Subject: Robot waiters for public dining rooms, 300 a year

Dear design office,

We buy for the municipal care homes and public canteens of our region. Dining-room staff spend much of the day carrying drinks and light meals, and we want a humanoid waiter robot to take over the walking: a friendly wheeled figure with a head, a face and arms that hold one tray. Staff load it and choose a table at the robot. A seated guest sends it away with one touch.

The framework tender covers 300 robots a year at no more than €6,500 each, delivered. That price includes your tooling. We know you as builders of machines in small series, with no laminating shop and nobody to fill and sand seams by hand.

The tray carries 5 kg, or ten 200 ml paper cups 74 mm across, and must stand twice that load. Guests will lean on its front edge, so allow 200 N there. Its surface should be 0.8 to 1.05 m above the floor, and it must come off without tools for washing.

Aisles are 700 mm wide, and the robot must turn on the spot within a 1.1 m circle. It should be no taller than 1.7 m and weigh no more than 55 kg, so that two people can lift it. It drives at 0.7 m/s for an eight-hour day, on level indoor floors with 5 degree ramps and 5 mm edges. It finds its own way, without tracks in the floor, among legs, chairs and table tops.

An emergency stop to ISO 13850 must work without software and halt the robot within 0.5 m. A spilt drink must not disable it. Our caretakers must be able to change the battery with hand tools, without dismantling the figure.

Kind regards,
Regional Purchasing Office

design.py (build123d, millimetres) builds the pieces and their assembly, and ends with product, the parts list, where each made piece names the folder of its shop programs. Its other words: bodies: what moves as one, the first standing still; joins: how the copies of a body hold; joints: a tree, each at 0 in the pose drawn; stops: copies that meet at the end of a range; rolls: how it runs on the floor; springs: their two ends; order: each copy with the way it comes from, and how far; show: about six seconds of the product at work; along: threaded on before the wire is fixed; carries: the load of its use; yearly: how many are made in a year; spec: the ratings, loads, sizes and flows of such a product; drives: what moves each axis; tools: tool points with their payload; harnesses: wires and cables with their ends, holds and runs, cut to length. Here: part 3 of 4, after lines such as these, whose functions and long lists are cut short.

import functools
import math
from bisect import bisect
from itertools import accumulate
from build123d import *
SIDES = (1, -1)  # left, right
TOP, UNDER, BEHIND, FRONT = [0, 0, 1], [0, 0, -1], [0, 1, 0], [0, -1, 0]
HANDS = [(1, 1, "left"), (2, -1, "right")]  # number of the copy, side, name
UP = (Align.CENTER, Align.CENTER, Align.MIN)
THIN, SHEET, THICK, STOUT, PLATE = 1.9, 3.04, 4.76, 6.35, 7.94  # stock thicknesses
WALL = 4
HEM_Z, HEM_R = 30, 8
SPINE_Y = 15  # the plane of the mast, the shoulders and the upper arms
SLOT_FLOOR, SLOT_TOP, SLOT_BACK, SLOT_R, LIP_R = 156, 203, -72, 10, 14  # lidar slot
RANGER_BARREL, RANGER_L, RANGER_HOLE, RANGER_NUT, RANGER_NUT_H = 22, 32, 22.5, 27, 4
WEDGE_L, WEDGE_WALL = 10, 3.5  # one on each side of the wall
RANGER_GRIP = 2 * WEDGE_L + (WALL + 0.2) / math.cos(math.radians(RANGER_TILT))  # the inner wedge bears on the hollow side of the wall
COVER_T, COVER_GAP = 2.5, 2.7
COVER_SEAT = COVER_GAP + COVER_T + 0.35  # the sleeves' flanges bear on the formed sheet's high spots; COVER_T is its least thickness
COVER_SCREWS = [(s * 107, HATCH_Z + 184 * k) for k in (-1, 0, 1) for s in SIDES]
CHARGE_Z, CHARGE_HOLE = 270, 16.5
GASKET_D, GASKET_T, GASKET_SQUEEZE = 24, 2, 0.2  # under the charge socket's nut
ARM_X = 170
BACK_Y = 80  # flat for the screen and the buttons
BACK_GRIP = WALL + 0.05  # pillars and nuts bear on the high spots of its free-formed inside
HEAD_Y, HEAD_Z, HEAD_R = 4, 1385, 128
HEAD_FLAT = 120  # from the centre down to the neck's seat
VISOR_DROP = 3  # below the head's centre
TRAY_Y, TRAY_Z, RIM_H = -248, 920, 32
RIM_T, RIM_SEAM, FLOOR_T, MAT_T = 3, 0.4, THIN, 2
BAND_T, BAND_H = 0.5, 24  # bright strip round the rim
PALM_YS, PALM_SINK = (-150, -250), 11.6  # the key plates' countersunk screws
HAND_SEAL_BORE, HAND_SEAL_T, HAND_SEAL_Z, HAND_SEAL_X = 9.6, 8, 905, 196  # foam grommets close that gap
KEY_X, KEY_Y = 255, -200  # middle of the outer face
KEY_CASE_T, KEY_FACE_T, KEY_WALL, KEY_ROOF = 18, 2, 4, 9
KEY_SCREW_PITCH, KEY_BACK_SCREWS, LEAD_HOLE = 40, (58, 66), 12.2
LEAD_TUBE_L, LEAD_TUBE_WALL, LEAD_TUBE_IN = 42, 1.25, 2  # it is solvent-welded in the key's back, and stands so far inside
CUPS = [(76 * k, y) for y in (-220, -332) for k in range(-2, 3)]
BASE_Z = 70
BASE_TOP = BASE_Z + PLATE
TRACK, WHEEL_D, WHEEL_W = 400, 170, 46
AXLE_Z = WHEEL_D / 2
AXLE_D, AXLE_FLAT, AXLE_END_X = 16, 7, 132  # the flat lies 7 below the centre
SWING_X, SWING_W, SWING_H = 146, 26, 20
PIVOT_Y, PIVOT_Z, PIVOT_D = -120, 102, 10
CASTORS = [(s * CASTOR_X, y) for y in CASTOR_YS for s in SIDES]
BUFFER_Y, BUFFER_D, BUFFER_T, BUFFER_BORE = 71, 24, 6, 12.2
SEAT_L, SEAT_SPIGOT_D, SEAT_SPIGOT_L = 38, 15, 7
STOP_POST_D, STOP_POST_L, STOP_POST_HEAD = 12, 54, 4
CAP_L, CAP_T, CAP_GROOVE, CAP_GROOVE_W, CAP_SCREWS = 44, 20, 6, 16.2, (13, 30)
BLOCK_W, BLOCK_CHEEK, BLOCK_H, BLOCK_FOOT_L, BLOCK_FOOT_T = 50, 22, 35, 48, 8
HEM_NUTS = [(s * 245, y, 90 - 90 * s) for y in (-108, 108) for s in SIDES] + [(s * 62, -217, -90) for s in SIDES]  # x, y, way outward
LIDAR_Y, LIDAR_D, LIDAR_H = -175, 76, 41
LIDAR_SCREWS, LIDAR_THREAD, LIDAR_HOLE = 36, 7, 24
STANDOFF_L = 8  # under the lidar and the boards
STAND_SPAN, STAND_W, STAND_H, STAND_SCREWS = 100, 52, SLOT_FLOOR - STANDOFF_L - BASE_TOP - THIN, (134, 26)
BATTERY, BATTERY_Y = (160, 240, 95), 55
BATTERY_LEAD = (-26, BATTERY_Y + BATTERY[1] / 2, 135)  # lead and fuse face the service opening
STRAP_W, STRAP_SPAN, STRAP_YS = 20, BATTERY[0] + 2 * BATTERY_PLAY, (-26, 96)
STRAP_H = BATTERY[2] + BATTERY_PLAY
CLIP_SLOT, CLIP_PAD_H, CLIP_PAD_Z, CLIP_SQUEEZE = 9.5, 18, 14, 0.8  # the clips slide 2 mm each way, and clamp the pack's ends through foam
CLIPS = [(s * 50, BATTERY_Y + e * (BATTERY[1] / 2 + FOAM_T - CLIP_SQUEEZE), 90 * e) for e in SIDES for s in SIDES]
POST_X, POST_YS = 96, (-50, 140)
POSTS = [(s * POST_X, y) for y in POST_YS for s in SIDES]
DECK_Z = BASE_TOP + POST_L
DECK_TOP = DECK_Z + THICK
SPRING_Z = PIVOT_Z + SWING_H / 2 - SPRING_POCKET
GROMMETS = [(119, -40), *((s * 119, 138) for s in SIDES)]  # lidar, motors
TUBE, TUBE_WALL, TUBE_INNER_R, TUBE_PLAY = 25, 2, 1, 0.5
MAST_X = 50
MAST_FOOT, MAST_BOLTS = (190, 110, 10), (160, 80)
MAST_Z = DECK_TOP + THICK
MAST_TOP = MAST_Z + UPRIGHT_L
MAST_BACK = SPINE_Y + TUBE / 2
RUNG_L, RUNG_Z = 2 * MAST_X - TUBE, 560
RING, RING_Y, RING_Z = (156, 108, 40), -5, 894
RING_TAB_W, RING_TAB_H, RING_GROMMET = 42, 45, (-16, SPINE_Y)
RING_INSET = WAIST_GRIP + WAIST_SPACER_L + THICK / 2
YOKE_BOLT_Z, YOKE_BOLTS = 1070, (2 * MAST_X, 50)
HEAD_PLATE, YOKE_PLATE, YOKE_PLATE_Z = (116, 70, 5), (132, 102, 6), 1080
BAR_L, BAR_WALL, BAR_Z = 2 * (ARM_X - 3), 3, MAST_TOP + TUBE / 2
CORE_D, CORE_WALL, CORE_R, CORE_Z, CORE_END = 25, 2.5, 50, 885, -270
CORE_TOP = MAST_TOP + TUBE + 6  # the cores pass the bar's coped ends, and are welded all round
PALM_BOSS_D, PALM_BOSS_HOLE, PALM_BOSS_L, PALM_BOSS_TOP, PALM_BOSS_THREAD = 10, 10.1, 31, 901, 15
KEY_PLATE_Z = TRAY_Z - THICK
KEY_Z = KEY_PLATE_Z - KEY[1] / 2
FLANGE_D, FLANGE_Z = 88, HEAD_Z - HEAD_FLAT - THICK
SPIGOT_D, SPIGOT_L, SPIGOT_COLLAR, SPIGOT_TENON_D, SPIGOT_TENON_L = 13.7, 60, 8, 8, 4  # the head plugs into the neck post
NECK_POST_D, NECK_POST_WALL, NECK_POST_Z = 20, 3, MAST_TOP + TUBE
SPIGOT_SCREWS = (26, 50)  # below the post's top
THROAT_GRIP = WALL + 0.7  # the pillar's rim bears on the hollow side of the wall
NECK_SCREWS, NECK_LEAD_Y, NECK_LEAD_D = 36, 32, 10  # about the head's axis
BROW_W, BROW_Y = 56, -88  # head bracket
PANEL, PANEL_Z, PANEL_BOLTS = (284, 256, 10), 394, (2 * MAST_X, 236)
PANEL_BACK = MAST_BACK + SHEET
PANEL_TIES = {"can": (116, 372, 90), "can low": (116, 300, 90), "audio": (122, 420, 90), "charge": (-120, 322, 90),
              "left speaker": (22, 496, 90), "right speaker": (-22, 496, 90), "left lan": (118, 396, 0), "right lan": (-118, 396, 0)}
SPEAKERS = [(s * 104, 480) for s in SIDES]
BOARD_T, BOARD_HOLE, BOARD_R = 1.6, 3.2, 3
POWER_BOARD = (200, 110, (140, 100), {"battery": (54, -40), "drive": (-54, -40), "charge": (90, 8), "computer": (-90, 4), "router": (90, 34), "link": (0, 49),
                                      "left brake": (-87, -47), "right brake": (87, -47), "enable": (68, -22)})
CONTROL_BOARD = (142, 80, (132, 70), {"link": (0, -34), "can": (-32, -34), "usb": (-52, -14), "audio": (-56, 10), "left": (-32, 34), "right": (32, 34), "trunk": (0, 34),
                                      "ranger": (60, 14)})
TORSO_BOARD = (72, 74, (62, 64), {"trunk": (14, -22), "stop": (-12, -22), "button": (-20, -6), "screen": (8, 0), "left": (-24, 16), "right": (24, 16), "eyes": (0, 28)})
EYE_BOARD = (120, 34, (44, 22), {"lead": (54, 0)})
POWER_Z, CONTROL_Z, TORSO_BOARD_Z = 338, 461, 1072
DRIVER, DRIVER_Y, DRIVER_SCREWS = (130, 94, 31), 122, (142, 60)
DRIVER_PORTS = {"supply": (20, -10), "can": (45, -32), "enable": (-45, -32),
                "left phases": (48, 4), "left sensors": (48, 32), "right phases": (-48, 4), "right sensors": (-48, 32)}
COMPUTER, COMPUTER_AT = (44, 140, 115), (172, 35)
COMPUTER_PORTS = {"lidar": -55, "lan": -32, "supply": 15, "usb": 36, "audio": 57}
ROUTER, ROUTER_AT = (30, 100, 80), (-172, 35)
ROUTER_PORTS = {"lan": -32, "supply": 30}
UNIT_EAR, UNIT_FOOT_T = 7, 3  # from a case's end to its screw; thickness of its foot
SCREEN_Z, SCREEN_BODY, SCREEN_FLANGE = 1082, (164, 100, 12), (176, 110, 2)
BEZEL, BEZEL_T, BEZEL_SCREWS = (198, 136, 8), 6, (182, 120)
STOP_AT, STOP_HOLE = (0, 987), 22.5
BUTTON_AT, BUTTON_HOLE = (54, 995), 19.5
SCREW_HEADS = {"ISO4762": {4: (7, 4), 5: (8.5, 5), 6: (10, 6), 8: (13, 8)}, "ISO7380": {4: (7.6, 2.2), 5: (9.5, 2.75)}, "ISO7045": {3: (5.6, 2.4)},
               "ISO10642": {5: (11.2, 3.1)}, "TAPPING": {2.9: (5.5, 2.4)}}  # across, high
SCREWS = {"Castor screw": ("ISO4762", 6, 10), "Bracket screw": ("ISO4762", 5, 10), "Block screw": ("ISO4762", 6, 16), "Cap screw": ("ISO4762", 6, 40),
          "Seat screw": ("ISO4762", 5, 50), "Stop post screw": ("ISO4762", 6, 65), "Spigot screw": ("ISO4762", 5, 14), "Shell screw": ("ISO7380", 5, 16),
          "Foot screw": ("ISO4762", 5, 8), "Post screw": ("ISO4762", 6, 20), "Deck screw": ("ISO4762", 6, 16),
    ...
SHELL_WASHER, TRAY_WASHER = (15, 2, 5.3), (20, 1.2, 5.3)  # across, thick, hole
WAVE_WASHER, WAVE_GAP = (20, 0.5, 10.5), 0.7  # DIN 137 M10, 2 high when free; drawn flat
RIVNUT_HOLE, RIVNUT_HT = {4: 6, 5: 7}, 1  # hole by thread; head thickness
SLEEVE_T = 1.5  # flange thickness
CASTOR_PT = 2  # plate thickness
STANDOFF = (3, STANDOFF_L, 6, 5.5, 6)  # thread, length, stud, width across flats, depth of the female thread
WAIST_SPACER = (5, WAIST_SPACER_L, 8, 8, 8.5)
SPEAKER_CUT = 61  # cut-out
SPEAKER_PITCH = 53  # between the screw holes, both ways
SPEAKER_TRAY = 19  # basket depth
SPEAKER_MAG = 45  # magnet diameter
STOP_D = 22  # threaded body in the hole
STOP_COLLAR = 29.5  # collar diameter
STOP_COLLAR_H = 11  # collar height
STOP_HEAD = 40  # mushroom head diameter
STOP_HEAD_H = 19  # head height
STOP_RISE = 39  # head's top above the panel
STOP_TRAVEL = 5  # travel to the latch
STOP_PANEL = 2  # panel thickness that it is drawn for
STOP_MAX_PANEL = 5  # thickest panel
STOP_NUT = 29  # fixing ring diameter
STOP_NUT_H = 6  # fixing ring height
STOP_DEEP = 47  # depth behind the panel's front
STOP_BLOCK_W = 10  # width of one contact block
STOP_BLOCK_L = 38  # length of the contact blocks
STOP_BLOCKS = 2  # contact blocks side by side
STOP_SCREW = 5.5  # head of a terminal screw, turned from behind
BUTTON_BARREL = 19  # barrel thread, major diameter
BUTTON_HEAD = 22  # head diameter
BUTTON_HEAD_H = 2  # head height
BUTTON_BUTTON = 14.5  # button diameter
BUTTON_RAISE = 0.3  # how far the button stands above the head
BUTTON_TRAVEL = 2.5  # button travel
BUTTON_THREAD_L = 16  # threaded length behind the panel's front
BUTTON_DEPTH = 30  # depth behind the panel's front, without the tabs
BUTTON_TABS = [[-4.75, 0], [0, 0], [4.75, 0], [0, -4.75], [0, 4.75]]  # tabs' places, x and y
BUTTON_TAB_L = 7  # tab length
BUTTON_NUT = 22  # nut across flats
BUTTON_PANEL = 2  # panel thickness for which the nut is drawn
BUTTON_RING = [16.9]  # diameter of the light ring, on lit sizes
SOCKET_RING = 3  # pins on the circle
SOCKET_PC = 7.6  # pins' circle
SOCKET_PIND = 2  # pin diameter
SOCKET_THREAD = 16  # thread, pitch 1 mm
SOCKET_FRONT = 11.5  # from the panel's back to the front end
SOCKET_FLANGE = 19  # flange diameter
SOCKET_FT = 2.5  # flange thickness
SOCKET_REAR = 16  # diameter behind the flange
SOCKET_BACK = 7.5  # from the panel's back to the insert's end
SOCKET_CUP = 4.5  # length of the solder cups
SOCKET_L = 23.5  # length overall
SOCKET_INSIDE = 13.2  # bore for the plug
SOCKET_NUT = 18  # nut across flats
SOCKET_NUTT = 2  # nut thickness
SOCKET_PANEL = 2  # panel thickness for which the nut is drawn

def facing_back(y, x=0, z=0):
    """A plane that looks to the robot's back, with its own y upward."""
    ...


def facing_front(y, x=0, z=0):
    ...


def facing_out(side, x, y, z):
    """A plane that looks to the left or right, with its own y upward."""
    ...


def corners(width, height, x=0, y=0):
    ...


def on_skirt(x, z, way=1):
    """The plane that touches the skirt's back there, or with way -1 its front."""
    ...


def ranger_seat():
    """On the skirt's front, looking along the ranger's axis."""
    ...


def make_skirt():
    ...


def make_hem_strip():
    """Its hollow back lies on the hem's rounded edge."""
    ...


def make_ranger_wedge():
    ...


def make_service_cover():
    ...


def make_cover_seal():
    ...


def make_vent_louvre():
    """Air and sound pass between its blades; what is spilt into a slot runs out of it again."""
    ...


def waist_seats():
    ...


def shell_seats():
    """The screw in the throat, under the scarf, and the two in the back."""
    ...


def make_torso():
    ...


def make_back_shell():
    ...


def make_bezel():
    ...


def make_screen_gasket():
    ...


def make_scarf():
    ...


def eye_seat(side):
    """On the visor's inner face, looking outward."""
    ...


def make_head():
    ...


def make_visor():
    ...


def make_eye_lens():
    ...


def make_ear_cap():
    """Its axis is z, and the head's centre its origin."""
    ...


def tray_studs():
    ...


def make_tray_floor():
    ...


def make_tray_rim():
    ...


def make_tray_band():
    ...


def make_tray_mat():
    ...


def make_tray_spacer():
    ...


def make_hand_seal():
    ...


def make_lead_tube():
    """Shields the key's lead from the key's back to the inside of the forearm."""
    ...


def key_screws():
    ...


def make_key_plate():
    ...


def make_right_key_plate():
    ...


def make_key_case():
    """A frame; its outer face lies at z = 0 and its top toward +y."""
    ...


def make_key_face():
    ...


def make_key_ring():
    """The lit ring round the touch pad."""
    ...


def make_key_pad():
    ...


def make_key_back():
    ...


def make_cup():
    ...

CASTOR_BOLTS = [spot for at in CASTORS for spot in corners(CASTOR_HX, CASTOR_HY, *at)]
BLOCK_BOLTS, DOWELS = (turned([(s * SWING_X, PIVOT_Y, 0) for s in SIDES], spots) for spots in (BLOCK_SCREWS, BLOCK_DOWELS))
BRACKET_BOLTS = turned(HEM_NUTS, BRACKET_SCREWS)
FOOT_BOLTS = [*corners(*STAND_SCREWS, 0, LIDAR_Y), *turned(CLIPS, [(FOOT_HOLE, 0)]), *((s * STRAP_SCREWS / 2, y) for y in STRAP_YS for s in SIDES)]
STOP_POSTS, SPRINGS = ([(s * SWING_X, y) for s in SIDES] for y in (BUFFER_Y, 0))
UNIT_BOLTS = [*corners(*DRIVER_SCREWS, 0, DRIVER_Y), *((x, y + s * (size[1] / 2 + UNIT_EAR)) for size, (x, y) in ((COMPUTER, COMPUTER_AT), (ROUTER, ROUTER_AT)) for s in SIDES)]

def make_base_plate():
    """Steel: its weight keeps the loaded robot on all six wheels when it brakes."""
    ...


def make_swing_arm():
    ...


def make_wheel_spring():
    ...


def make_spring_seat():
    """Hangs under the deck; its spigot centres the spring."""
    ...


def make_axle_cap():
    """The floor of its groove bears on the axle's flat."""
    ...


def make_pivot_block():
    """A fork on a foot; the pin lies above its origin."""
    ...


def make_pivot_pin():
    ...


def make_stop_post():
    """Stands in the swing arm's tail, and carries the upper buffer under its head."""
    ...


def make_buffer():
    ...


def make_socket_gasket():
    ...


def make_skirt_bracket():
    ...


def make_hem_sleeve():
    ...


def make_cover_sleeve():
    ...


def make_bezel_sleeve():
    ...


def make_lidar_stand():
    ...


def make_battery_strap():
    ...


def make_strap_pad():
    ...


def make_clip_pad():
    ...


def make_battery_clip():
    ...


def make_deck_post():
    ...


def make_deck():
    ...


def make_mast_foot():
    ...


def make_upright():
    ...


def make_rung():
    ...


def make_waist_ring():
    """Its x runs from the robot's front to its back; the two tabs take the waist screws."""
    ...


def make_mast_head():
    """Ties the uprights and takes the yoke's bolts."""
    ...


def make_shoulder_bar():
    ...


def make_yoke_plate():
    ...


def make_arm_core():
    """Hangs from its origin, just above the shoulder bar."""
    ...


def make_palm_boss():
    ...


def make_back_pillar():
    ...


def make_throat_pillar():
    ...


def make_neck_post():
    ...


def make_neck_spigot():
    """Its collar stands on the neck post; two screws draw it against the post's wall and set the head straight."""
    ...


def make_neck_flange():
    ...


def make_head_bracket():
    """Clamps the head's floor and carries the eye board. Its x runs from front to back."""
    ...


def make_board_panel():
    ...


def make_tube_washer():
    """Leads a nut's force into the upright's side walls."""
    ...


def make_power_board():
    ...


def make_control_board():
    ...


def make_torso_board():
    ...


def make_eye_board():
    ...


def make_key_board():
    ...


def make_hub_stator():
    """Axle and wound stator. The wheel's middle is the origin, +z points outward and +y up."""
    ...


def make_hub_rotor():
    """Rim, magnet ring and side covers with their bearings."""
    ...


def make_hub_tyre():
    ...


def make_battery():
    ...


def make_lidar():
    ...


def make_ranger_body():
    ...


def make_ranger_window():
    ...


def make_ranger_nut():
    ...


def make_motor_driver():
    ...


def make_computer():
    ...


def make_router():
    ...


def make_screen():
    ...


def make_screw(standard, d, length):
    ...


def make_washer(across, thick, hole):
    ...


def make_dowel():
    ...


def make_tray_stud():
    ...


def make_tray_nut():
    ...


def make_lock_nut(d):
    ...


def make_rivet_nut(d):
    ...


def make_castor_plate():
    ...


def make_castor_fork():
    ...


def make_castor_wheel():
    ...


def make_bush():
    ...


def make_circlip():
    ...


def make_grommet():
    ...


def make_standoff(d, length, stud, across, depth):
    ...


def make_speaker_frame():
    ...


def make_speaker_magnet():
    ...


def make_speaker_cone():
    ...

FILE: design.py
def make_speaker_terminals():
    inner = SPEAKER_MAG / 2 - 0.9
    long = min(SPEAKER_CUT / 2 - 0.8, SPEAKER_MAG / 2 + 8) - inner  # so that the tags pass the cut-out
    with BuildPart() as terminals:
        with Locations((0, -inner, -SPEAKER_TRAY)):
            Box(10, 2.8, 1, align=(Align.CENTER, Align.MAX, Align.MAX))  # fibre board under the bowl's floor
        with Locations((-3, -inner, -SPEAKER_TRAY - 1), (3, -inner, -SPEAKER_TRAY - 1)):
            Box(2.4, long, 0.5, align=(Align.CENTER, Align.MAX, Align.MAX))
    return terminals.part


def make_stop_body():
    with BuildPart() as body:
        Cylinder(STOP_COLLAR / 2, STOP_COLLAR_H, align=UP)
        fillet(body.edges().group_by(Axis.Z)[-1], 1.2)
        Cylinder(STOP_D / 2, STOP_MAX_PANEL + STOP_NUT_H + 2, rotation=(180, 0, 0), align=UP)
        with Locations((0, 0, STOP_COLLAR_H)):
            Cylinder(0.41 * STOP_D + 0.15, 2 * STOP_TRAVEL + 2, mode=Mode.SUBTRACT)  # the head's stem slides here
    return body.part


def make_stop_head():
    with BuildPart() as head:
        with Locations((0, 0, STOP_RISE - STOP_HEAD_H / 2)):
            Cylinder(STOP_HEAD / 2, STOP_HEAD_H)
        fillet(head.edges().group_by(Axis.Z)[-1], 0.5 * STOP_HEAD_H)
        fillet(head.edges().group_by(Axis.Z)[0], 1.5)
        with Locations((0, 0, STOP_COLLAR_H - 0.8)):
            Cylinder(0.41 * STOP_D, STOP_RISE - STOP_COLLAR_H - 2, align=UP)
        with BuildSketch(Plane.XY.offset(STOP_RISE)):  # arrows that show the way to turn
            for a in (0, 120, 240):
                SlotArc(CenterArc((0, 0), 0.19 * STOP_HEAD, a, 60), 0.035 * STOP_HEAD)
                with Locations(Location((0.19 * STOP_HEAD * math.cos(math.radians(a)), 0.19 * STOP_HEAD * math.sin(math.radians(a)), 0), (0, 0, a + 30))):
                    RegularPolygon(0.07 * STOP_HEAD, 3)
        extrude(amount=-0.7, mode=Mode.SUBTRACT)
    return head.part


def make_stop_nut():
    with BuildPart() as nut:
        with Locations((0, 0, -STOP_PANEL - STOP_NUT_H / 2)):
            Cylinder(STOP_NUT / 2, STOP_NUT_H)
            with PolarLocations(STOP_NUT / 2, 12):
                Cylinder(0.05 * STOP_NUT, STOP_NUT_H, mode=Mode.SUBTRACT)
            Cylinder(STOP_D / 2, STOP_NUT_H, mode=Mode.SUBTRACT)
    return nut.part


def make_stop_contacts():
    top = -STOP_MAX_PANEL - STOP_NUT_H - 2
    with BuildPart() as contacts:
        with Locations((0, 0, top - 3)):
            Box(STOP_COLLAR, STOP_COLLAR, 6)  # coupling on the body's end
        fillet(contacts.edges().filter_by(Axis.Z), 2)
        with Locations((0, 0, (top - 6 - STOP_DEEP) / 2)):
            with GridLocations(STOP_BLOCK_W, 0, STOP_BLOCKS, 1):
                Box(STOP_BLOCK_W - 0.3, STOP_BLOCK_L, STOP_DEEP + top - 6)
        with GridLocations(STOP_BLOCK_W, STOP_BLOCK_L, STOP_BLOCKS, 2):
            with Locations((0, 0, 8 - STOP_DEEP)):
                Box(4.5, 12, 4.5, mode=Mode.SUBTRACT)  # the wire goes in at the block's end
        with GridLocations(STOP_BLOCK_W, STOP_BLOCK_L - 10, STOP_BLOCKS, 2):
            with Locations((0, 0, -STOP_DEEP)):
                Cylinder(STOP_SCREW / 2 + 0.5, 6, mode=Mode.SUBTRACT)
            with Locations((0, 0, 2.2 - STOP_DEEP)):
                Cylinder(STOP_SCREW / 2, 2.4)  # terminal screw, sunk
            with Locations((0, 0, 1 - STOP_DEEP)):
                Box(STOP_SCREW, 1, 1.6, mode=Mode.SUBTRACT)
    return contacts.part


def make_button_body():
    with BuildPart() as body:
        with Locations((0, 0, BUTTON_HEAD_H / 2)):
            Cylinder(BUTTON_HEAD / 2, BUTTON_HEAD_H)
        chamfer(body.edges().sort_by(Axis.Z)[-1], 0.8)
        with Locations((0, 0, -BUTTON_THREAD_L / 2)):
            Cylinder(BUTTON_BARREL / 2, BUTTON_THREAD_L)
        with Locations((0, 0, -BUTTON_DEPTH / 2)):
            Cylinder(BUTTON_BARREL / 2 - 1, BUTTON_DEPTH)  # plastic switch block
        with Locations(*[(x, y, -BUTTON_DEPTH - BUTTON_TAB_L / 2) for x, y in BUTTON_TABS]):
            Box(0.5, 2.2 if BUTTON_BARREL < 14 else 2.8, BUTTON_TAB_L)
        with Locations(*[Location((x, y, -BUTTON_DEPTH - BUTTON_TAB_L + 2), (0, 90, 0)) for x, y in BUTTON_TABS]):
            Cylinder(0.6, 1, mode=Mode.SUBTRACT)
        for ring in BUTTON_RING:  # light ring round the button
            with Locations((0, 0, BUTTON_HEAD_H)):
                Cylinder(ring / 2, 0.5, mode=Mode.SUBTRACT)
        with Locations((0, 0, BUTTON_HEAD_H - 2.6 - BUTTON_TRAVEL)):
            Cylinder(BUTTON_BUTTON / 2 + 0.1, 9, align=UP, mode=Mode.SUBTRACT)
    return body.part


def make_button_cap():
    with BuildPart() as button:
        with Locations((0, 0, BUTTON_HEAD_H - 2.5)):
            Cylinder(BUTTON_BUTTON / 2, 2.5 + BUTTON_RAISE, align=UP)
        fillet(button.edges().sort_by(Axis.Z)[-1], 0.25)
    return button.part


def make_button_nut():
    with BuildPart() as nut:
        with BuildSketch(Plane.XY.offset(-BUTTON_PANEL)):
            RegularPolygon(BUTTON_NUT / 2, 6, major_radius=False)
            Circle(BUTTON_BARREL / 2 + 0.04, mode=Mode.SUBTRACT)
        extrude(amount=-3)
    return nut.part

def make_socket_shell():
    with BuildPart() as shell:
        with BuildSketch(Plane.XY.offset(-SOCKET_BACK)):
            Circle(SOCKET_REAR / 2)
        extrude(amount=SOCKET_BACK)
        with BuildSketch(Plane.XY.offset(-SOCKET_FT)):
            Circle(SOCKET_FLANGE / 2)
        extrude(amount=SOCKET_FT)
        with BuildSketch():
            Circle(SOCKET_THREAD / 2)
        extrude(amount=SOCKET_FRONT)
        chamfer(shell.faces().sort_by(Axis.Z)[-1].edges(), 0.4)
        Cylinder(SOCKET_INSIDE / 2, 3 * SOCKET_L, mode=Mode.SUBTRACT)
        with Locations((0, SOCKET_INSIDE / 2, 0)):  # the slot for the plug's key
            Box(2.2, 1.2, SOCKET_FRONT + 1, align=UP, mode=Mode.SUBTRACT)
    return shell.part


def make_socket_insert():
    with BuildPart() as insert:
        with Locations((0, 0, -SOCKET_BACK)):
            Cylinder(SOCKET_INSIDE / 2 - 0.03, SOCKET_BACK + 1, align=UP)
        with PolarLocations(SOCKET_PC / 2, SOCKET_RING, start_angle=90 + 180 / SOCKET_RING):
            Cylinder(SOCKET_PIND / 2 + 0.03, 3 * SOCKET_L, mode=Mode.SUBTRACT)
    return insert.part


def make_socket_pins():
    with BuildPart() as pins:
        with BuildSketch(Plane.XY.offset(-SOCKET_BACK - SOCKET_CUP)) as ends:
            with PolarLocations(SOCKET_PC / 2, SOCKET_RING, start_angle=90 + 180 / SOCKET_RING):
                Circle(SOCKET_PIND / 2)
        extrude(amount=SOCKET_L - 2)
        chamfer(pins.faces().group_by(Axis.Z)[-1].edges(), 0.2 * SOCKET_PIND)
        with BuildSketch(Plane.XY.offset(-SOCKET_BACK - SOCKET_CUP)):  # hollow ends for the solder
            with PolarLocations(SOCKET_PC / 2, SOCKET_RING, start_angle=90 + 180 / SOCKET_RING):
                Circle(0.32 * SOCKET_PIND)
        extrude(amount=SOCKET_CUP - 0.5, mode=Mode.SUBTRACT)
    return pins.part


def make_socket_nut():
    with BuildPart() as nut:
        with BuildSketch(Plane.XY.offset(SOCKET_PANEL)):
            RegularPolygon(SOCKET_NUT / 2, 6, major_radius=False)
            Circle(SOCKET_THREAD / 2 + 0.04, mode=Mode.SUBTRACT)
        extrude(amount=SOCKET_NUTT)
    return nut.part


# ---------------------------------------------------------------- Assembly


def above(spots, z):
    return [Location((x, y, z)) for x, y in spots]


def below(spots, z):
    return [Location((x, y, z), (180, 0, 0)) for x, y, *_ in spots]


def pattern(place, size, z=0):
    return [place * Location((x, y, z)) for x, y in corners(*size)]


def along_pivots(offset):
    """Both sides of both pivots, looking away from the arm."""
    return [facing_out(e, e * s * SWING_X + offset, PIVOT_Y, PIVOT_Z).location for s in SIDES for e in SIDES]


TURNED_OVER = Location((0, 0, 0), (0, 180, 0))
CAP_Z = AXLE_Z - AXLE_FLAT + CAP_GROOVE - CAP_T
STOP_POST_Z = BASE_TOP + STOP_POST_L
MAT_TOP = TRAY_Z + FLOOR_T + MAT_T
PALMS = [(s * ARM_X, y) for s in SIDES for y in PALM_YS]
AT_CASTORS = [Location((x, y, BASE_Z), (0, 0, -90)) for x, y in CASTORS]
AT_HUBS = [facing_out(s, TRACK / 2, 0, AXLE_Z).location for s in SIDES]
AT_STRAP_PADS = [Location((s * STRAP_SPAN / 2, y, BASE_TOP + (STRAP_H / 2 if s else STRAP_H)), (0, 180 + 90 * s, 0)) for y in STRAP_YS for s in (0, *SIDES)]
AT_PANEL = facing_back(MAST_BACK, z=PANEL_Z).location
AT_SPEAKERS = [facing_back(PANEL_BACK, x, z).location for x, z in SPEAKERS]
AT_POWER = facing_back(PANEL_BACK + STANDOFF_L, z=POWER_Z).location
AT_CONTROL = facing_back(PANEL_BACK + STANDOFF_L, z=CONTROL_Z).location
AT_TORSO_BOARD = facing_back(MAST_BACK + THICK + STANDOFF_L, z=TORSO_BOARD_Z).location
AT_EYE_BOARD = facing_front(HEAD_Y + BROW_Y - SHEET / 2 - STANDOFF_L, z=HEAD_Z - VISOR_DROP).location
AT_SCREEN = facing_back(BACK_Y, z=SCREEN_Z).location
AT_STOP = facing_back(BACK_Y, *STOP_AT).location
AT_BUTTON = facing_back(BACK_Y, *BUTTON_AT).location
AT_HEAD = Location((0, HEAD_Y, HEAD_Z))
AT_KEYS = [facing_out(s, KEY_X - KEY_FACE_T, KEY_Y, KEY_Z).location for s in SIDES]
BOARD_SEATS = [seat for at, board in ((AT_POWER, POWER_BOARD), (AT_CONTROL, CONTROL_BOARD), (AT_TORSO_BOARD, TORSO_BOARD), (AT_EYE_BOARD, EYE_BOARD)) for seat in pattern(at, board[2])]
LIDAR_SPOTS = corners(LIDAR_SCREWS, LIDAR_SCREWS, 0, LIDAR_Y)
AT_SOCKET = on_skirt(0, CHARGE_Z).offset(COVER_GAP - 0.05).location  # its flange bears on the hollow side of the cover
AT_GASKET = on_skirt(0, CHARGE_Z).offset(COVER_GAP + COVER_T).location
AT_RANGER = ranger_seat().offset(WEDGE_L).location
AT_RANGER_NUT = AT_RANGER * Location((0, 0, -RANGER_GRIP))
AT_WEDGES = [AT_RANGER * TURNED_OVER, AT_RANGER_NUT * Rotation(0, 0, 180)]

if __name__ == "__main__":
    castor_plate, castor_fork, castor_wheel = make_castor_plate(), make_castor_fork(), make_castor_wheel()
    pivot_block, pivot_pin, bush, circlip = make_pivot_block(), make_pivot_pin(), make_bush(), make_circlip()
    swing_arm, axle_cap, hub_stator, hub_rotor, hub_tyre = make_swing_arm(), make_axle_cap(), make_hub_stator(), make_hub_rotor(), make_hub_tyre()
    wheel_spring, spring_seat, stop_post, buffer, dowel = make_wheel_spring(), make_spring_seat(), make_stop_post(), make_buffer(), make_dowel()
    skirt_bracket, battery_strap, battery_clip, deck_post = make_skirt_bracket(), make_battery_strap(), make_battery_clip(), make_deck_post()
    upright, arm_core, palm_boss, back_pillar = make_upright(), make_arm_core(), make_palm_boss(), make_back_pillar()
    speaker_frame, speaker_magnet, speaker_cone, speaker_terminals = make_speaker_frame(), make_speaker_magnet(), make_speaker_cone(), make_speaker_terminals()
    eye_lens, ear_cap, tray_spacer, cup = make_eye_lens(), make_ear_cap(), make_tray_spacer(), make_cup()
    lead_tube, key_case, key_face, key_ring = make_lead_tube(), make_key_case(), make_key_face(), make_key_ring()
    key_pad, key_back, key_board, hand_seal = make_key_pad(), make_key_back(), make_key_board(), make_hand_seal()
    tray_stud, tray_washer, tray_nut = make_tray_stud(), make_washer(*TRAY_WASHER), make_tray_nut()
    waist_spacer, shell_washer = make_standoff(*WAIST_SPACER), make_washer(*SHELL_WASHER)
    grommet, standoff, rivet_nut, small_rivet_nut = make_grommet(), make_standoff(*STANDOFF), make_rivet_nut(5), make_rivet_nut(4)
    hem_sleeve, wave_washer, cover_sleeve, bezel_sleeve = make_hem_sleeve(), make_washer(*WAVE_WASHER), make_cover_sleeve(), make_bezel_sleeve()
    nut_m5, nut_m8, tube_washer = make_lock_nut(5), make_lock_nut(8), make_tube_washer()
    strap_pad, clip_pad, ranger_wedge = make_strap_pad(), make_clip_pad(), make_ranger_wedge()
    screw = {name: make_screw(*size) for name, size in SCREWS.items()}
    cover_seats = [on_skirt(*spot).location for spot in COVER_SCREWS]

    assembly = Compound(children=[
        Location((0, 0, BASE_Z)) * make_base_plate(),  # Base plate-1
        *[at * castor_plate for at in AT_CASTORS],  # Castor plate
        *[at * castor_fork for at in AT_CASTORS],  # Castor fork
        *[at * castor_wheel for at in AT_CASTORS],  # Castor wheel
        *[at * screw["Castor screw"] for at in below(CASTOR_BOLTS, BASE_Z - CASTOR_PT)],  # Castor screw
        *[Location((x, y, HEM_Z), (0, 0, way)) * skirt_bracket for x, y, way in HEM_NUTS],  # Skirt bracket
        *[at * screw["Bracket screw"] for at in below(BRACKET_BOLTS, BASE_Z - SHEET)],  # Bracket screw
        *[at * dowel for at in above(DOWELS, BASE_Z)],  # Dowel
        *[Location((s * SWING_X, PIVOT_Y, BASE_TOP)) * pivot_block for s in SIDES],  # Pivot block
        *[at * screw["Block screw"] for at in above(BLOCK_BOLTS, BASE_TOP + BLOCK_FOOT_T)],  # Block screw
        *[facing_out(s, SWING_X, PIVOT_Y, PIVOT_Z).location * pivot_pin for s in SIDES],  # Pivot pin
        *[at * circlip for at in along_pivots(BLOCK_W / 2)],  # Circlip
        *[Location((s * SWING_X, PIVOT_Y, PIVOT_Z)) * swing_arm for s in SIDES],  # Swing arm
        *[at * bush for at in along_pivots(SWING_W / 2)],  # Bush
        *[at * hub_stator for at in AT_HUBS],  # Hub motor stator
        *[at * hub_rotor for at in AT_HUBS],  # Hub motor rotor
        *[at * hub_tyre for at in AT_HUBS],  # Tyre
        *[Location((s * SWING_X, 0, CAP_Z)) * axle_cap for s in SIDES],  # Axle cap
        *[at * screw["Cap screw"] for s in SIDES for at in below(corners(*CAP_SCREWS, s * SWING_X), CAP_Z)],  # Cap screw
        *[at * wheel_spring for at in above(SPRINGS, SPRING_Z)],  # Wheel spring
        *[at * spring_seat for at in above(SPRINGS, DECK_Z - SEAT_L)],  # Spring seat
        *[at * screw["Seat screw"] for at in below(SPRINGS, DECK_Z - SEAT_L - SEAT_SPIGOT_L)],  # Seat screw
        *[at * buffer for z in (BASE_TOP, STOP_POST_Z - BUFFER_T) for at in above(STOP_POSTS, z)],  # Buffer
        *[at * stop_post for at in above(STOP_POSTS, STOP_POST_Z)],  # Stop post
        *[at * screw["Stop post screw"] for at in above(STOP_POSTS, STOP_POST_Z + STOP_POST_HEAD)],  # Stop post screw
        Location((0, LIDAR_Y, BASE_TOP)) * make_lidar_stand(),  # Lidar stand-1
        Location((0, BATTERY_Y, BASE_TOP)) * make_battery(),  # Battery-1
        *[Location((x, y, BASE_TOP), (0, 0, way)) * battery_clip for x, y, way in CLIPS],  # Battery clip
        *[Location((0, y, BASE_TOP)) * battery_strap for y in STRAP_YS],  # Battery strap
        *[at * strap_pad for at in AT_STRAP_PADS],  # Strap pad
        *[Location((x, y, BASE_TOP + CLIP_PAD_Z), (way, 0, 0)) * clip_pad for x, y, way in CLIPS],  # Clip pad
        *[at * screw["Foot screw"] for at in above(FOOT_BOLTS, BASE_TOP + THIN)],  # Foot screw
        *[at * deck_post for at in above(POSTS, BASE_TOP)],  # Deck post
        *[at * screw["Post screw"] for at in below(POSTS, BASE_Z)],  # Post screw
        Location((0, 0, DECK_Z)) * make_deck(),  # Deck-1
        *[at * screw["Deck screw"] for at in above(POSTS, DECK_TOP)],  # Deck screw
        *[at * grommet for at in above(GROMMETS, DECK_TOP) + above([RING_GROMMET], RING_Z + THICK)],  # Grommet
        Location((0, SPINE_Y, DECK_TOP)) * make_mast_foot(),  # Mast foot-1
        *[Location((s * MAST_X, SPINE_Y, MAST_Z)) * upright for s in SIDES],  # Upright
        Location((-RUNG_L / 2, SPINE_Y, RUNG_Z), (0, 90, 0)) * make_rung(),  # Rung-1
        Location((0, 0, RING_Z), (0, 0, 90)) * make_waist_ring(),  # Waist ring-1
        facing_front(MAST_BACK - TUBE, z=YOKE_BOLT_Z).location * make_mast_head(),  # Mast head-1
        *[at * screw["Mast bolt"] for at in above(corners(*MAST_BOLTS, 0, SPINE_Y), MAST_Z)],  # Mast bolt
        *[at * nut_m8 for at in below(corners(*MAST_BOLTS, 0, SPINE_Y), DECK_Z)],  # Mast nut
        Location((0, DRIVER_Y, DECK_TOP)) * make_motor_driver(),  # Motor driver-1
        Location((*COMPUTER_AT, DECK_TOP)) * make_computer(),  # Computer-1
        Location((*ROUTER_AT, DECK_TOP)) * make_router(),  # Router-1
        *[at * screw["Unit screw"] for at in above(UNIT_BOLTS, DECK_TOP + UNIT_FOOT_T)],  # Unit screw
        AT_PANEL * make_board_panel(),  # Board panel-1
        *[at * screw["Panel bolt"] for at in pattern(AT_PANEL, PANEL_BOLTS, SHEET)],  # Panel bolt
        *[at * tube_washer for at in pattern(AT_PANEL, PANEL_BOLTS, -TUBE - SHEET)],  # Tube washer
        *[at * TURNED_OVER * nut_m5 for at in pattern(AT_PANEL, PANEL_BOLTS, -TUBE - SHEET)],  # Panel nut
        *[at * speaker_frame for at in AT_SPEAKERS],  # Speaker frame
        *[at * speaker_magnet for at in AT_SPEAKERS],  # Speaker magnet
        *[at * speaker_cone for at in AT_SPEAKERS],  # Speaker cone
        *[at * speaker_terminals for at in AT_SPEAKERS],  # Speaker terminals
        *[at * screw["Speaker screw"] for place in AT_SPEAKERS for at in pattern(place, (SPEAKER_PITCH, SPEAKER_PITCH), 0.8)],  # Speaker screw
        AT_POWER * make_power_board(),  # Power board-1
        AT_CONTROL * make_control_board(),  # Control board-1
        AT_TORSO_BOARD * make_torso_board(),  # Torso board-1
        AT_EYE_BOARD * make_eye_board(),  # Eye board-1
        *[at * Location((0, 0, -STANDOFF_L)) * standoff for at in BOARD_SEATS + below(LIDAR_SPOTS, SLOT_FLOOR - STANDOFF_L)],  # Standoff
        *[at * Location((0, 0, BOARD_T)) * screw["Board screw"] for at in BOARD_SEATS],  # Board screw
        Location() * make_skirt(),  # Skirt-1
        *[at * rivet_nut for at in below(HEM_NUTS, HEM_Z)],  # Rivet nut
        *[at * wave_washer for at in below(HEM_NUTS, HEM_Z - SHEET)],  # Wave washer
        *[at * hem_sleeve for at in below(HEM_NUTS, HEM_Z - RIVNUT_HT)],  # Hem sleeve
        *[at * screw["Hem screw"] for at in below(HEM_NUTS, HEM_Z - SHEET - WAVE_GAP - SLEEVE_T)],  # Hem screw
        Location() * make_hem_strip(),  # Hem strip-1
        Location((0, LIDAR_Y, SLOT_FLOOR)) * make_lidar(),  # Lidar-1
        *[at * screw["Lidar screw"] for at in below(LIDAR_SPOTS, BASE_TOP + STAND_H)],  # Lidar screw
        AT_RANGER * make_ranger_body(),  # Ranger body-1
        AT_RANGER * make_ranger_window(),  # Ranger window-1
        AT_RANGER_NUT * make_ranger_nut(),  # Ranger nut-1
        *[at * ranger_wedge for at in AT_WEDGES],  # Ranger wedge
        Location() * make_service_cover(),  # Service cover-1
        Location() * make_vent_louvre(),  # Vent louvre-1
        Location() * make_cover_seal(),  # Cover seal-1
        *[at * small_rivet_nut for at in cover_seats + pattern(AT_SCREEN, BEZEL_SCREWS)],  # Small rivet nut
        *[at * Location((0, 0, RIVNUT_HT)) * cover_sleeve for at in cover_seats],  # Cover sleeve
        *[at * Location((0, 0, COVER_SEAT + SLEEVE_T)) * screw["Cover screw"] for at in cover_seats],  # Cover screw
        AT_SOCKET * make_socket_shell(),  # Charge socket shell-1
        AT_SOCKET * make_socket_insert(),  # Charge socket insert-1
        AT_SOCKET * make_socket_pins(),  # Charge socket pins-1
        AT_GASKET * make_socket_gasket(),  # Socket gasket-1
        AT_GASKET * Location((0, 0, GASKET_T - GASKET_SQUEEZE - SOCKET_PANEL)) * make_socket_nut(),  # Charge socket nut-1
        Location((-BAR_L / 2, SPINE_Y, BAR_Z), (0, 90, 0)) * make_shoulder_bar(),  # Shoulder bar-1
        facing_back(MAST_BACK, z=YOKE_PLATE_Z).location * make_yoke_plate(),  # Yoke plate-1
        *[at * screw["Yoke bolt"] for at in pattern(facing_back(MAST_BACK, z=YOKE_BOLT_Z).location, YOKE_BOLTS, THICK)],  # Yoke bolt
        *[Location((s * ARM_X, SPINE_Y, CORE_TOP)) * arm_core for s in SIDES],  # Arm core
        *[at * palm_boss for at in above(PALMS, PALM_BOSS_TOP)],  # Palm boss
        Location((0, SPINE_Y, NECK_POST_Z)) * make_neck_post(),  # Neck post-1
        shell_seats()[0].offset(-THROAT_GRIP).location * make_throat_pillar(),  # Throat pillar-1
        *[seat.offset(-BACK_GRIP).location * back_pillar for seat in shell_seats()[1:]],  # Back pillar
        Location((0, SPINE_Y, FLANGE_Z - SPIGOT_COLLAR)) * make_neck_spigot(),  # Neck spigot-1
        *[facing_back(SPINE_Y + NECK_POST_D / 2, z=FLANGE_Z - SPIGOT_COLLAR - drop).location * screw["Spigot screw"] for drop in SPIGOT_SCREWS],  # Spigot screw
        Location((0, HEAD_Y, FLANGE_Z)) * make_neck_flange(),  # Neck flange-1
        Location() * make_torso(),  # Torso-1
        Location() * make_back_shell(),  # Back shell-1
        *[seat.offset(THICK / 2 - RING_INSET).location * waist_spacer for seat in waist_seats()],  # Waist spacer
        *[seat.location * shell_washer for seat in waist_seats() + shell_seats()],  # Shell washer
        *[seat.offset(SHELL_WASHER[1]).location * screw["Waist screw"] for seat in waist_seats()],  # Waist screw
        *[seat.offset(SHELL_WASHER[1]).location * screw["Shell screw"] for seat in shell_seats()],  # Shell screw
        AT_STOP * make_stop_body(),  # Stop button body-1
        AT_STOP * make_stop_head(),  # Stop button head-1
        AT_STOP * Location((0, 0, STOP_PANEL - BACK_GRIP)) * make_stop_nut(),  # Stop button nut-1
        AT_STOP * make_stop_contacts(),  # Stop button contacts-1
        AT_BUTTON * make_button_body(),  # Power button body-1
        AT_BUTTON * make_button_cap(),  # Power button cap-1
        AT_BUTTON * Location((0, 0, BUTTON_PANEL - BACK_GRIP)) * make_button_nut(),  # Power button nut-1
        AT_SCREEN * make_screen(),  # Touch screen-1
        AT_SCREEN * Location((0, 0, SCREEN_FLANGE[2])) * make_screen_gasket(),  # Screen gasket-1
        AT_SCREEN * make_bezel(),  # Bezel-1
        *[at * bezel_sleeve for at in pattern(AT_SCREEN, BEZEL_SCREWS, RIVNUT_HT)],  # Bezel sleeve
        *[at * screw["Bezel screw"] for at in pattern(AT_SCREEN, BEZEL_SCREWS, BEZEL_T + SLEEVE_T)],  # Bezel screw
        AT_HEAD * make_head(),  # Head-1
        AT_HEAD * make_visor(),  # Visor-1
        *[AT_HEAD * eye_seat(s).location * eye_lens for s in SIDES],  # Eye lens
        *[facing_out(s, 0, HEAD_Y, HEAD_Z).location * ear_cap for s in SIDES],  # Ear cap
        AT_HEAD * Location((0, 0, WALL - HEAD_FLAT), (0, 0, 90)) * make_head_bracket(),  # Head bracket-1
        *[at * screw["Neck screw"] for at in below(corners(NECK_SCREWS, NECK_SCREWS, 0, HEAD_Y), FLANGE_Z)],  # Neck screw
        Location() * make_scarf(),  # Scarf-1
        *[at * tray_spacer for at in above(PALMS, PALM_BOSS_TOP)],  # Tray spacer
        *[at * hand_seal for at in above(PALMS, HAND_SEAL_Z) + [facing_out(s, HAND_SEAL_X, KEY_Y, KEY_Z).location for s in SIDES]],  # Hand seal
        Location((ARM_X, 0, KEY_PLATE_Z)) * make_key_plate(),  # Key plate-1
        Location((-ARM_X, 0, KEY_PLATE_Z)) * make_right_key_plate(),  # Right key plate-1
        *[at * screw["Palm screw"] for at in above(PALMS, TRAY_Z - (PALM_SINK - SCREW_HEADS["ISO10642"][5][0]) / 2)],  # Palm screw
        *[at * key_case for at in AT_KEYS],  # Key case
        *[at * key_face for at in AT_KEYS],  # Key face
        *[at * key_ring for at in AT_KEYS],  # Key ring
        *[at * key_pad for at in AT_KEYS],  # Key pad
        *[at * TURNED_OVER * key_board for at in AT_KEYS],  # Key board
        *[at * TURNED_OVER * Location((0, 0, KEY_CASE_T)) * key_back for at in AT_KEYS],  # Key back
        *[at * TURNED_OVER * Location((0, 0, KEY_CASE_T - LEAD_TUBE_IN)) * lead_tube for at in AT_KEYS],  # Lead tube
        *[at * screw["Key back screw"] for place in AT_KEYS for at in pattern(place * TURNED_OVER, KEY_BACK_SCREWS, KEY_CASE_T + KEY_FACE_T)],  # Key back screw
        *[Location((s * x, y, TRAY_Z)) * screw["Key top screw"] for s in SIDES for x, y in key_screws()],  # Key top screw
        Location((0, TRAY_Y, TRAY_Z)) * make_tray_floor(),  # Tray floor-1
        Location((0, TRAY_Y, TRAY_Z)) * make_tray_rim(),  # Tray rim-1
        Location((0, TRAY_Y, TRAY_Z + (RIM_H - BAND_H) / 2)) * make_tray_band(),  # Tray band-1
        *[at * tray_stud for at in below(tray_studs(), TRAY_Z + FLOOR_T)],  # Tray stud
        *[at * tray_washer for at in below(tray_studs(), KEY_PLATE_Z)],  # Tray washer
        *[at * tray_nut for at in below(tray_studs(), KEY_PLATE_Z - TRAY_WASHER[1])],  # Tray nut
        Location((0, TRAY_Y, MAT_TOP - MAT_T)) * make_tray_mat(),  # Tray mat-1
        *[at * cup for at in above(CUPS, MAT_TOP)],  # Cup
    ])


# ---------------------------------------------------------------- Wiring

LINK_PINS = ["+12V_AUX", "+5V", "GND", "GND", "PWR_ON", "STOP_RET", "ENABLE", "VSENSE", "RUN", "DRIVE_SENSE", "PLUGGED"]
TRUNK_PINS = ["+12V_AUX", "GND", "+5V", "GND", "PWR_ON", "STOP_RET", "STOP_IN", "KEY_L", "KEY_R", "EYES", "HMI_TX", "HMI_RX"]
STOP_PINS = ["+12V_AUX", "STOP_RET", "STOP_IN", "GND"]
BUTTON_PINS = ["PWR_ON", "GND", None, "+12V_AUX", "GND"]
SCREEN_PINS = ["+12V_AUX", "HMI_TX", "HMI_RX", "GND"]
EYE_PINS = ["+12V_AUX", "EYE_LOW"]
RANGER_PINS = ["+5V", "GND", "CANH", "CANL"]
ACROSS = [1, 0, 0]
CORE_COLOURS = ["red", "black", "orange", "brown", "yellow", "violet", "grey", "blue", "green", "white", "pink", "turquoise"]
PHASES = [("U", "yellow"), ("V", "green"), ("W", "blue")]
SENSOR_PINS = ["5V", "0V", "HALL_U", "HALL_V", "HALL_W", "ENC_A", "ENC_B"]
AMPS = {"+12V_AUX": 0.6, "+5V": 0.9, "GND": 0.7, "STOP_RET": 0.25}


def on_board(board, ref, n=1, **more):
    return {"board": f"{board} board-{n}", "ref": ref, **more}


def on_driver(port, by):
    x, y = DRIVER_PORTS[port]
    return {"on": "Motor driver-1", "by": by, "at": [x, DRIVER_Y + y, DECK_TOP + DRIVER[2]], "out": TOP, "row": ACROSS}


def on_computer(port, by):
    return {"on": "Computer-1", "by": by, "at": [COMPUTER_AT[0], COMPUTER_AT[1] + COMPUTER_PORTS[port], DECK_TOP + COMPUTER[2]], "out": TOP, "row": ACROSS}


def on_router(port, by):
    return {"on": "Router-1", "by": by, "at": [ROUTER_AT[0], ROUTER_AT[1] + ROUTER_PORTS[port], DECK_TOP + ROUTER[2]], "out": TOP, "row": ACROSS}


def spot_on(place, x, y, z):
    return [round(v, 1) for v in (place * Location((x, y, z))).position]


def tie(copy, at, along, **more):
    return {"tie": copy, "at": list(at), "along": along, **more}


def panel_tie(bridge, y=PANEL_BACK + 2):
    x, z, upright = PANEL_TIES[bridge]
    return tie("Board panel-1", (x, y, z), UNDER if upright else [-1, 0, 0])


def pin_to_pin(nets, start, end, size="AWG26"):
    return [[net, f"{start}.{pin}", f"{end}.{pin}", f"{size} {colour}", AMPS.get(net, 0.05)] for pin, (net, colour) in enumerate(zip(nets, CORE_COLOURS), 1) if net]


def supply_pair(net, start, end, size, amps, pins=(1, 2)):
    return [[name, f"{start}.{pin}", f"{end}.{pin}", f"{size} {colour}", amps] for name, pin, colour in zip((net, "GND"), pins, ("red", "black"))]

def motor_harness(n, s, hand):
    # The phase plug is a screw terminal, wired above the deck. It has twin entries: one for the motor's wire, one for the wire to the brake relay.
    return {"name": f"Motor, {hand}", "after": "Panel nut-1",
            "ends": {"hub": {"on": f"Hub motor stator-{n}", "by": "lead", "at": [s * AXLE_END_X, 0, AXLE_Z], "out": [-s, 0, 0], "pitch": 0},
                     "phases": {**on_driver(f"{hand} phases", "pluggable 5.08 3"), "fitted_in_place": True}, "sensors": on_driver(f"{hand} sensors", "JST PH 7"),
                     "brake": on_board("Power", f"J{6 + n}", keyed="too short for any other socket")},
            "holds": {"post": tie(f"Deck post-{n + 2}", (s * (POST_X + 11.5), POST_YS[1], 150), TOP), "fork": {"at": [s * 84, 142, 268], "along": [-s, 0, 0]}},
            "runs": [{"via": ["hub", 200, [s * 104, 12, 92], [s * 100, 60, 108], [s * 106, 120, 114], "post", 145, [s * 117, 138, 192], [s * 116, 140, 245], "fork"], "cover": "sleeve"},
                     ["fork", 55, "phases"], ["fork", 60, "sensors"], ["phases", 120, [s * 56, 112, 278], "brake"]],
            "wires": [*[[f"{hand.upper()}_{phase}", end, f"phases.{pin}", f"AWG18 silicone {colour}", 7]
                        for pin, (phase, colour) in enumerate(PHASES, 1) for end in (f"hub.{phase}", f"brake.{pin}")],
                      *pin_to_pin([f"{hand}_{net}" for net in SENSOR_PINS], "hub", "sensors", "AWG28 silicone")]}


def speaker_harness(n, s, hand):
    net = f"SPK_{hand[0].upper()}"
    return {"name": f"Speaker, {hand}", "after": "Panel nut-1",
            "ends": {"amp": on_board("Control", f"J{4 + n}", keyed="too short for the other side"),
                     "tags": {"on": f"Speaker terminals-{n}", "by": "solder", "at": spot_on(AT_SPEAKERS[n - 1], 0, -29.5, -20.3), "out": UNDER, "row": ACROSS, "pitch": 6}},
            "holds": {"panel": panel_tie(f"{hand} speaker", MAST_BACK - 2)},
            "runs": [{"via": ["amp", 110, [s * 28, 54, 522], [s * 24, 32, 536], "panel", 150, [s * 26, 2, 460], [s * 70, -5, 436], [s * 98, 8, 428], "tags"], "cover": "twisted"}],
            "wires": [[f"{net}P", "amp.1", "tags.1", "AWG24 red", 0.4], [f"{net}N", "amp.2", "tags.2", "AWG24 black", 0.4]]}


def key_harness(n, s, hand):
    # It is plugged into the open key on the bench; as the key comes to the hand, it is pushed up the forearm to the open back and tied there.
    behind = SPINE_Y + CORE_D / 2 + 1.8
    return {"name": f"Wrist key, {hand}", "after": f"@{hand} key",
            "ends": {"torso": on_board("Torso", f"J{4 + n}", keyed="too short for the other side"), "key": on_board("Key", "J1", n, after=f"Key case-{n}")},
            "holds": {"bar": tie("Shoulder bar-1", (s * 92, SPINE_Y + 6, MAST_TOP - 1.8), [s, 0, 0]), "arm": tie(f"Arm core-{n}", (s * ARM_X, behind, 1050), UNDER),
                      "elbow": tie(f"Arm core-{n}", (s * ARM_X, behind, 945), UNDER)},
            "runs": [{"via": ["torso", 95, [s * 40, 60, 1098], [s * 70, 40, 1108], "bar", 130, [s * 145, 26, 1104], "arm", 105,
                              "elbow", 340, [s * 182, 14, 890], [s * 186, -50, 874], [s * 186, -170, 872], [s * 200, KEY_Y, KEY_Z], "key"], "cover": "sleeve"}],
            "wires": [["+5V", "torso.1", "key.1", "AWG26 red", 0.06], [f"KEY_{hand[0].upper()}>KEY", "torso.2", "key.2", "AWG26 white"], ["GND", "torso.3", "key.3", "AWG26 black", 0.06]]}


# Rails, all from the power board:
#   BAT       25.9 V from the pack (20 A fuse in it); 29.4 V, 3 A from the charge socket through F3 and D1
#   DRIVE     25.9 V, 12 A, 15 A fuse, through the 30 A relays K1 and K2 in series to the motor driver, which has each hub motor's phases, Hall sensors and encoder
#   +12V      3 A: computer with lidar 1.9 A; behind a 1.5 A fuse, as +12V_AUX, 0.9 A: router, screen, eyes, the power button's lamp and the relays' coils
#   +5V       1.5 A: control board, amplifier, ranger (on the CAN bus) and wrist keys; the lidar takes its 5 V from the computer's USB
# The stop button's first contact feeds all four relay coils and the driver's enable input, so a stop needs no firmware; its second contact tells the control board.
# At rest, K3 and K4 short the motors' windings. So the wheels are braked after a stop and without power: 0.3 m from 0.7 m/s, and it can still be pushed slowly.
# To start, the control board closes K1, which charges the driver through 22 ohms, and then K2. DRIVE_SENSE shows it a welded contact in either.
# The charger's plug bridges pins 2 and 3 of the socket; that holds all relays off, and tells the control board.
HARNESSES = [
    {"name": "Battery lead", "after": "Foot screw-5",
     "ends": {"pack": {"on": "Battery-1", "by": "lead", "at": list(BATTERY_LEAD), "out": BEHIND, "row": ACROSS, "pitch": 4.6},
              "power": on_board("Power", "J1", keyed="male on the board")},
     "runs": [["pack", 270, [-26, 197, 160], [-26, 187, 205], [-24, 160, 256], [-36, 118, 296], "power"]],
     "wires": supply_pair("BAT", "pack", "power", "AWG12 silicone", 14, (2, 1))},
    {"name": "Drive supply", "after": "Panel nut-1",
     "ends": {"power": on_board("Power", "J2", keyed="female on the board"), "driver": on_driver("supply", "XT60")},
     "runs": [["power", 100, [36, 100, 287], "driver"]], "wires": supply_pair("DRIVE", "power", "driver", "AWG14 silicone", 12, (2, 1))},
    {"name": "Drive enable", "after": "Panel nut-1", "ends": {"power": on_board("Power", "J9"), "driver": on_driver("enable", "JST PH 2")},
     "runs": [{"via": ["power", 115, [-70, 76, 300], [-54, 88, 262], "driver"], "cover": "twisted"}], "wires": pin_to_pin(["DRIVER_ON", "DRIVER_COM"], "power", "driver", "AWG24")},
    *[harness(*hand) for harness in (motor_harness, speaker_harness, key_harness) for hand in HANDS],
    {"name": "Board link", "after": "Panel nut-1", "ends": {"power": on_board("Power", "J6"), "control": on_board("Control", "J1")},
     "runs": [["power", 75, [0, 74, 407], "control"]], "wires": pin_to_pin(LINK_PINS, "power", "control", "AWG24")},
    {"name": "CAN", "after": "Panel nut-1", "ends": {"control": on_board("Control", "J2"), "driver": on_driver("can", "JST XH 3")},
     "holds": {"upper": panel_tie("can"), "lower": panel_tie("can low")},
     "runs": [{"via": ["control", 135, [66, 62, 414], [108, 44, 404], "upper", 72, "lower", 140, [100, 55, 262], [58, 82, 256], "driver"], "cover": "twisted"}],
     "wires": [["CANH", "control.1", "driver.1", "AWG24 yellow"], ["CANL", "control.2", "driver.2", "AWG24 green"], ["GND", "control.3", "driver.3", "AWG24 black"]]},
    {"name": "Computer supply", "after": "Panel nut-1", "ends": {"power": on_board("Power", "J4"), "computer": on_computer("supply", "barrel")},
     "runs": [["power", 130, [104, 74, 352], [152, 58, 368], "computer"]], "wires": supply_pair("+12V", "power", "computer", "AWG20", 1.9)},
    {"name": "Router supply", "after": "Panel nut-1", "ends": {"power": on_board("Power", "J5"), "router": on_router("supply", "barrel")},
     "runs": [["power", 140, [-108, 68, 370], [-162, 66, 338], "router"]], "wires": supply_pair("+12V_AUX", "power", "router", "AWG22", 0.35)},
    {"name": "Ethernet", "after": "Panel nut-1", "ends": {"computer": on_computer("lan", "RJ45"), "router": on_router("lan", "RJ45")},
     "holds": {hand: panel_tie(f"{hand} lan", MAST_BACK - 3) for _, _, hand in HANDS},
     "runs": [["computer", 110, [162, 14, 382], "left", 265, [62, -3, 396], [0, -14, 396], [-62, -3, 396], "right", 140, [-164, 12, 370], "router"]],
     "cables": [{"kind": "Cat6", "d": 5, "from": "computer", "to": "router"}]},
    {"name": "Control USB", "after": "Panel nut-1", "ends": {"computer": on_computer("usb", "USB-A"), "control": on_board("Control", "J3", out=BEHIND)},
     "runs": [["computer", 230, [155, 85, 395], [90, 120, 438], "control"]], "cables": [{"kind": "USB cable", "d": 3.5, "from": "computer", "to": "control", "amps": 0.1}]},
    {"name": "Audio", "after": "Panel nut-1", "ends": {"control": on_board("Control", "J4"), "computer": on_computer("audio", "jack")}, "holds": {"panel": panel_tie("audio")},
     "runs": [["control", 133, [85, 72, 469], [116, 48, 452], "panel", 145, [140, 70, 385], [165, 98, 372], "computer"]],
     "cables": [{"kind": "2x0.14 screened cable", "d": 2.6, "from": "control", "to": "computer",
                 "cores": [["LINE_L", "1", "1", "white"], ["LINE_R", "3", "2", "red"], ["GND", "2", "3", "screen"]]}]},
    {"name": "Lidar USB", "after": "Panel nut-1",
     "ends": {"lidar": {"on": "Lidar-1", "by": "USB-C", "at": [0, LIDAR_Y, SLOT_FLOOR], "out": UNDER, "row": ACROSS}, "computer": on_computer("lidar", "USB-A")},
     "holds": {"floor": {"by": "tape", "on": "Base plate-1", "at": [55, -118, BASE_TOP + 2], "along": [1, 1, 0]}, "post": tie("Deck post-1", (POST_X + 10, POST_YS[0], 135), TOP)},
     "runs": [["lidar", 120, [8, -164, 96], "floor", 125, [100, -70, 90], "post", 315, [117, -41, 192], [122, -42, 300], [146, -34, 372], "computer"]],
     "cables": [{"kind": "USB cable", "d": 3.5, "from": "lidar", "to": "computer", "amps": 0.5}]},
    {"name": "Ranger", "after": "Hem screw-1",  # plugged in through the service opening
     "ends": {"ranger": {"on": "Ranger body-1", "by": "lead", "at": spot_on(AT_RANGER, 0, 0, -RANGER_L), "out": list(-Plane(AT_RANGER).z_dir), "pitch": 0},
              "control": on_board("Control", "J8")},
     "holds": {"mast": tie("Upright-2", (-MAST_X - TUBE / 2 - 2, SPINE_Y, RUNG_Z + 25), UNDER)},
     "runs": [{"via": ["ranger", 280, [-20, -46, 770], [-62, -8, 650], "mast", 135, [-62, 44, 535], [-60, 62, 500], "control"], "cover": "twisted"}],
     "wires": [[net, f"ranger.{pin}", f"control.{pin}", f"AWG26 {colour}", 0.1] for pin, (net, colour) in enumerate(zip(RANGER_PINS, CORE_COLOURS), 1)]},
    {"name": "Trunk", "after": "Panel nut-1", "ends": {"control": on_board("Control", "J7"), "torso": on_board("Torso", "J1", after="Yoke bolt-1")},
     "holds": {f"t{k}": tie("Upright-2", (15.5 - MAST_X, SPINE_Y, z), TOP) for k, z in enumerate((605, 725, 845, 955), 1)},
     "runs": [{"via": ["control", 145, [-8, 66, 524], [-22, 42, 565], "t1", 119, "t2", 119, "t3", 118, [-19, SPINE_Y, RING_Z], "t4", 125, [-28, 40, 1002], [-20, 62, 1028], "torso"],
               "cover": "braid"}],
     "wires": pin_to_pin(TRUNK_PINS, "control", "torso")},
    {"name": "Stop button", "after": "Power button nut-1",
     "ends": {"torso": on_board("Torso", "J2", after="Shell screw-2"),
              **{end: {"on": "Stop button contacts-1", "by": "ferrule", "at": spot_on(AT_STOP, 0, s * STOP_BLOCK_L / 2, 8 - STOP_DEEP), "out": [0, 0, s], "row": ACROSS, "pitch": STOP_BLOCK_W}
                 for end, s in (("upper", 1), ("lower", -1))}},
     "runs": [["torso", 55, [8, 60, 1040], "upper"], ["torso", 150, [24, 60, 1030], [26, 46, 970], [14, 42, 946], "lower"]],
     "wires": [[net, f"torso.{pin}", end, f"AWG22 {colour}", 0.25]
               for pin, (net, end, colour) in enumerate(zip(STOP_PINS, ("upper.1", "lower.1", "upper.2", "lower.2"), ("red", "violet", "grey", "black")), 1)]},
    {"name": "Power button", "after": "Power button nut-1",
     "ends": {"torso": on_board("Torso", "J3", after="Shell screw-2"),
              "tabs": {"on": "Power button body-1", "by": "solder", "at": spot_on(AT_BUTTON, 0, 0, -BUTTON_DEPTH - BUTTON_TAB_L), "out": FRONT,
                       "pins": {pin: spot_on(AT_BUTTON, *BUTTON_TABS[int(pin) - 1], -BUTTON_DEPTH - BUTTON_TAB_L) for pin in "1245"}}},
     "runs": [["torso", 135, [45, 60, 1052], [78, 48, 1015], [70, 33, 997], "tabs"]], "wires": pin_to_pin(BUTTON_PINS, "torso", "tabs")},
    {"name": "Eyes", "after": "Spigot screw-1", "ends": {"torso": on_board("Torso", "J7"), "eyes": on_board("Eye", "J1")},
     "holds": {"neck": tie("Neck post-1", (0, SPINE_Y + NECK_POST_D / 2 + 1.2, 1172), TOP)},
     "runs": [["torso", 90, [0, 54, 1130], "neck", 305, [12, 30, 1212], [0, HEAD_Y + NECK_LEAD_Y, FLANGE_Z], [10, 30, 1310], [45, -40, 1372], "eyes"]],
     "wires": pin_to_pin(EYE_PINS, "torso", "eyes")},
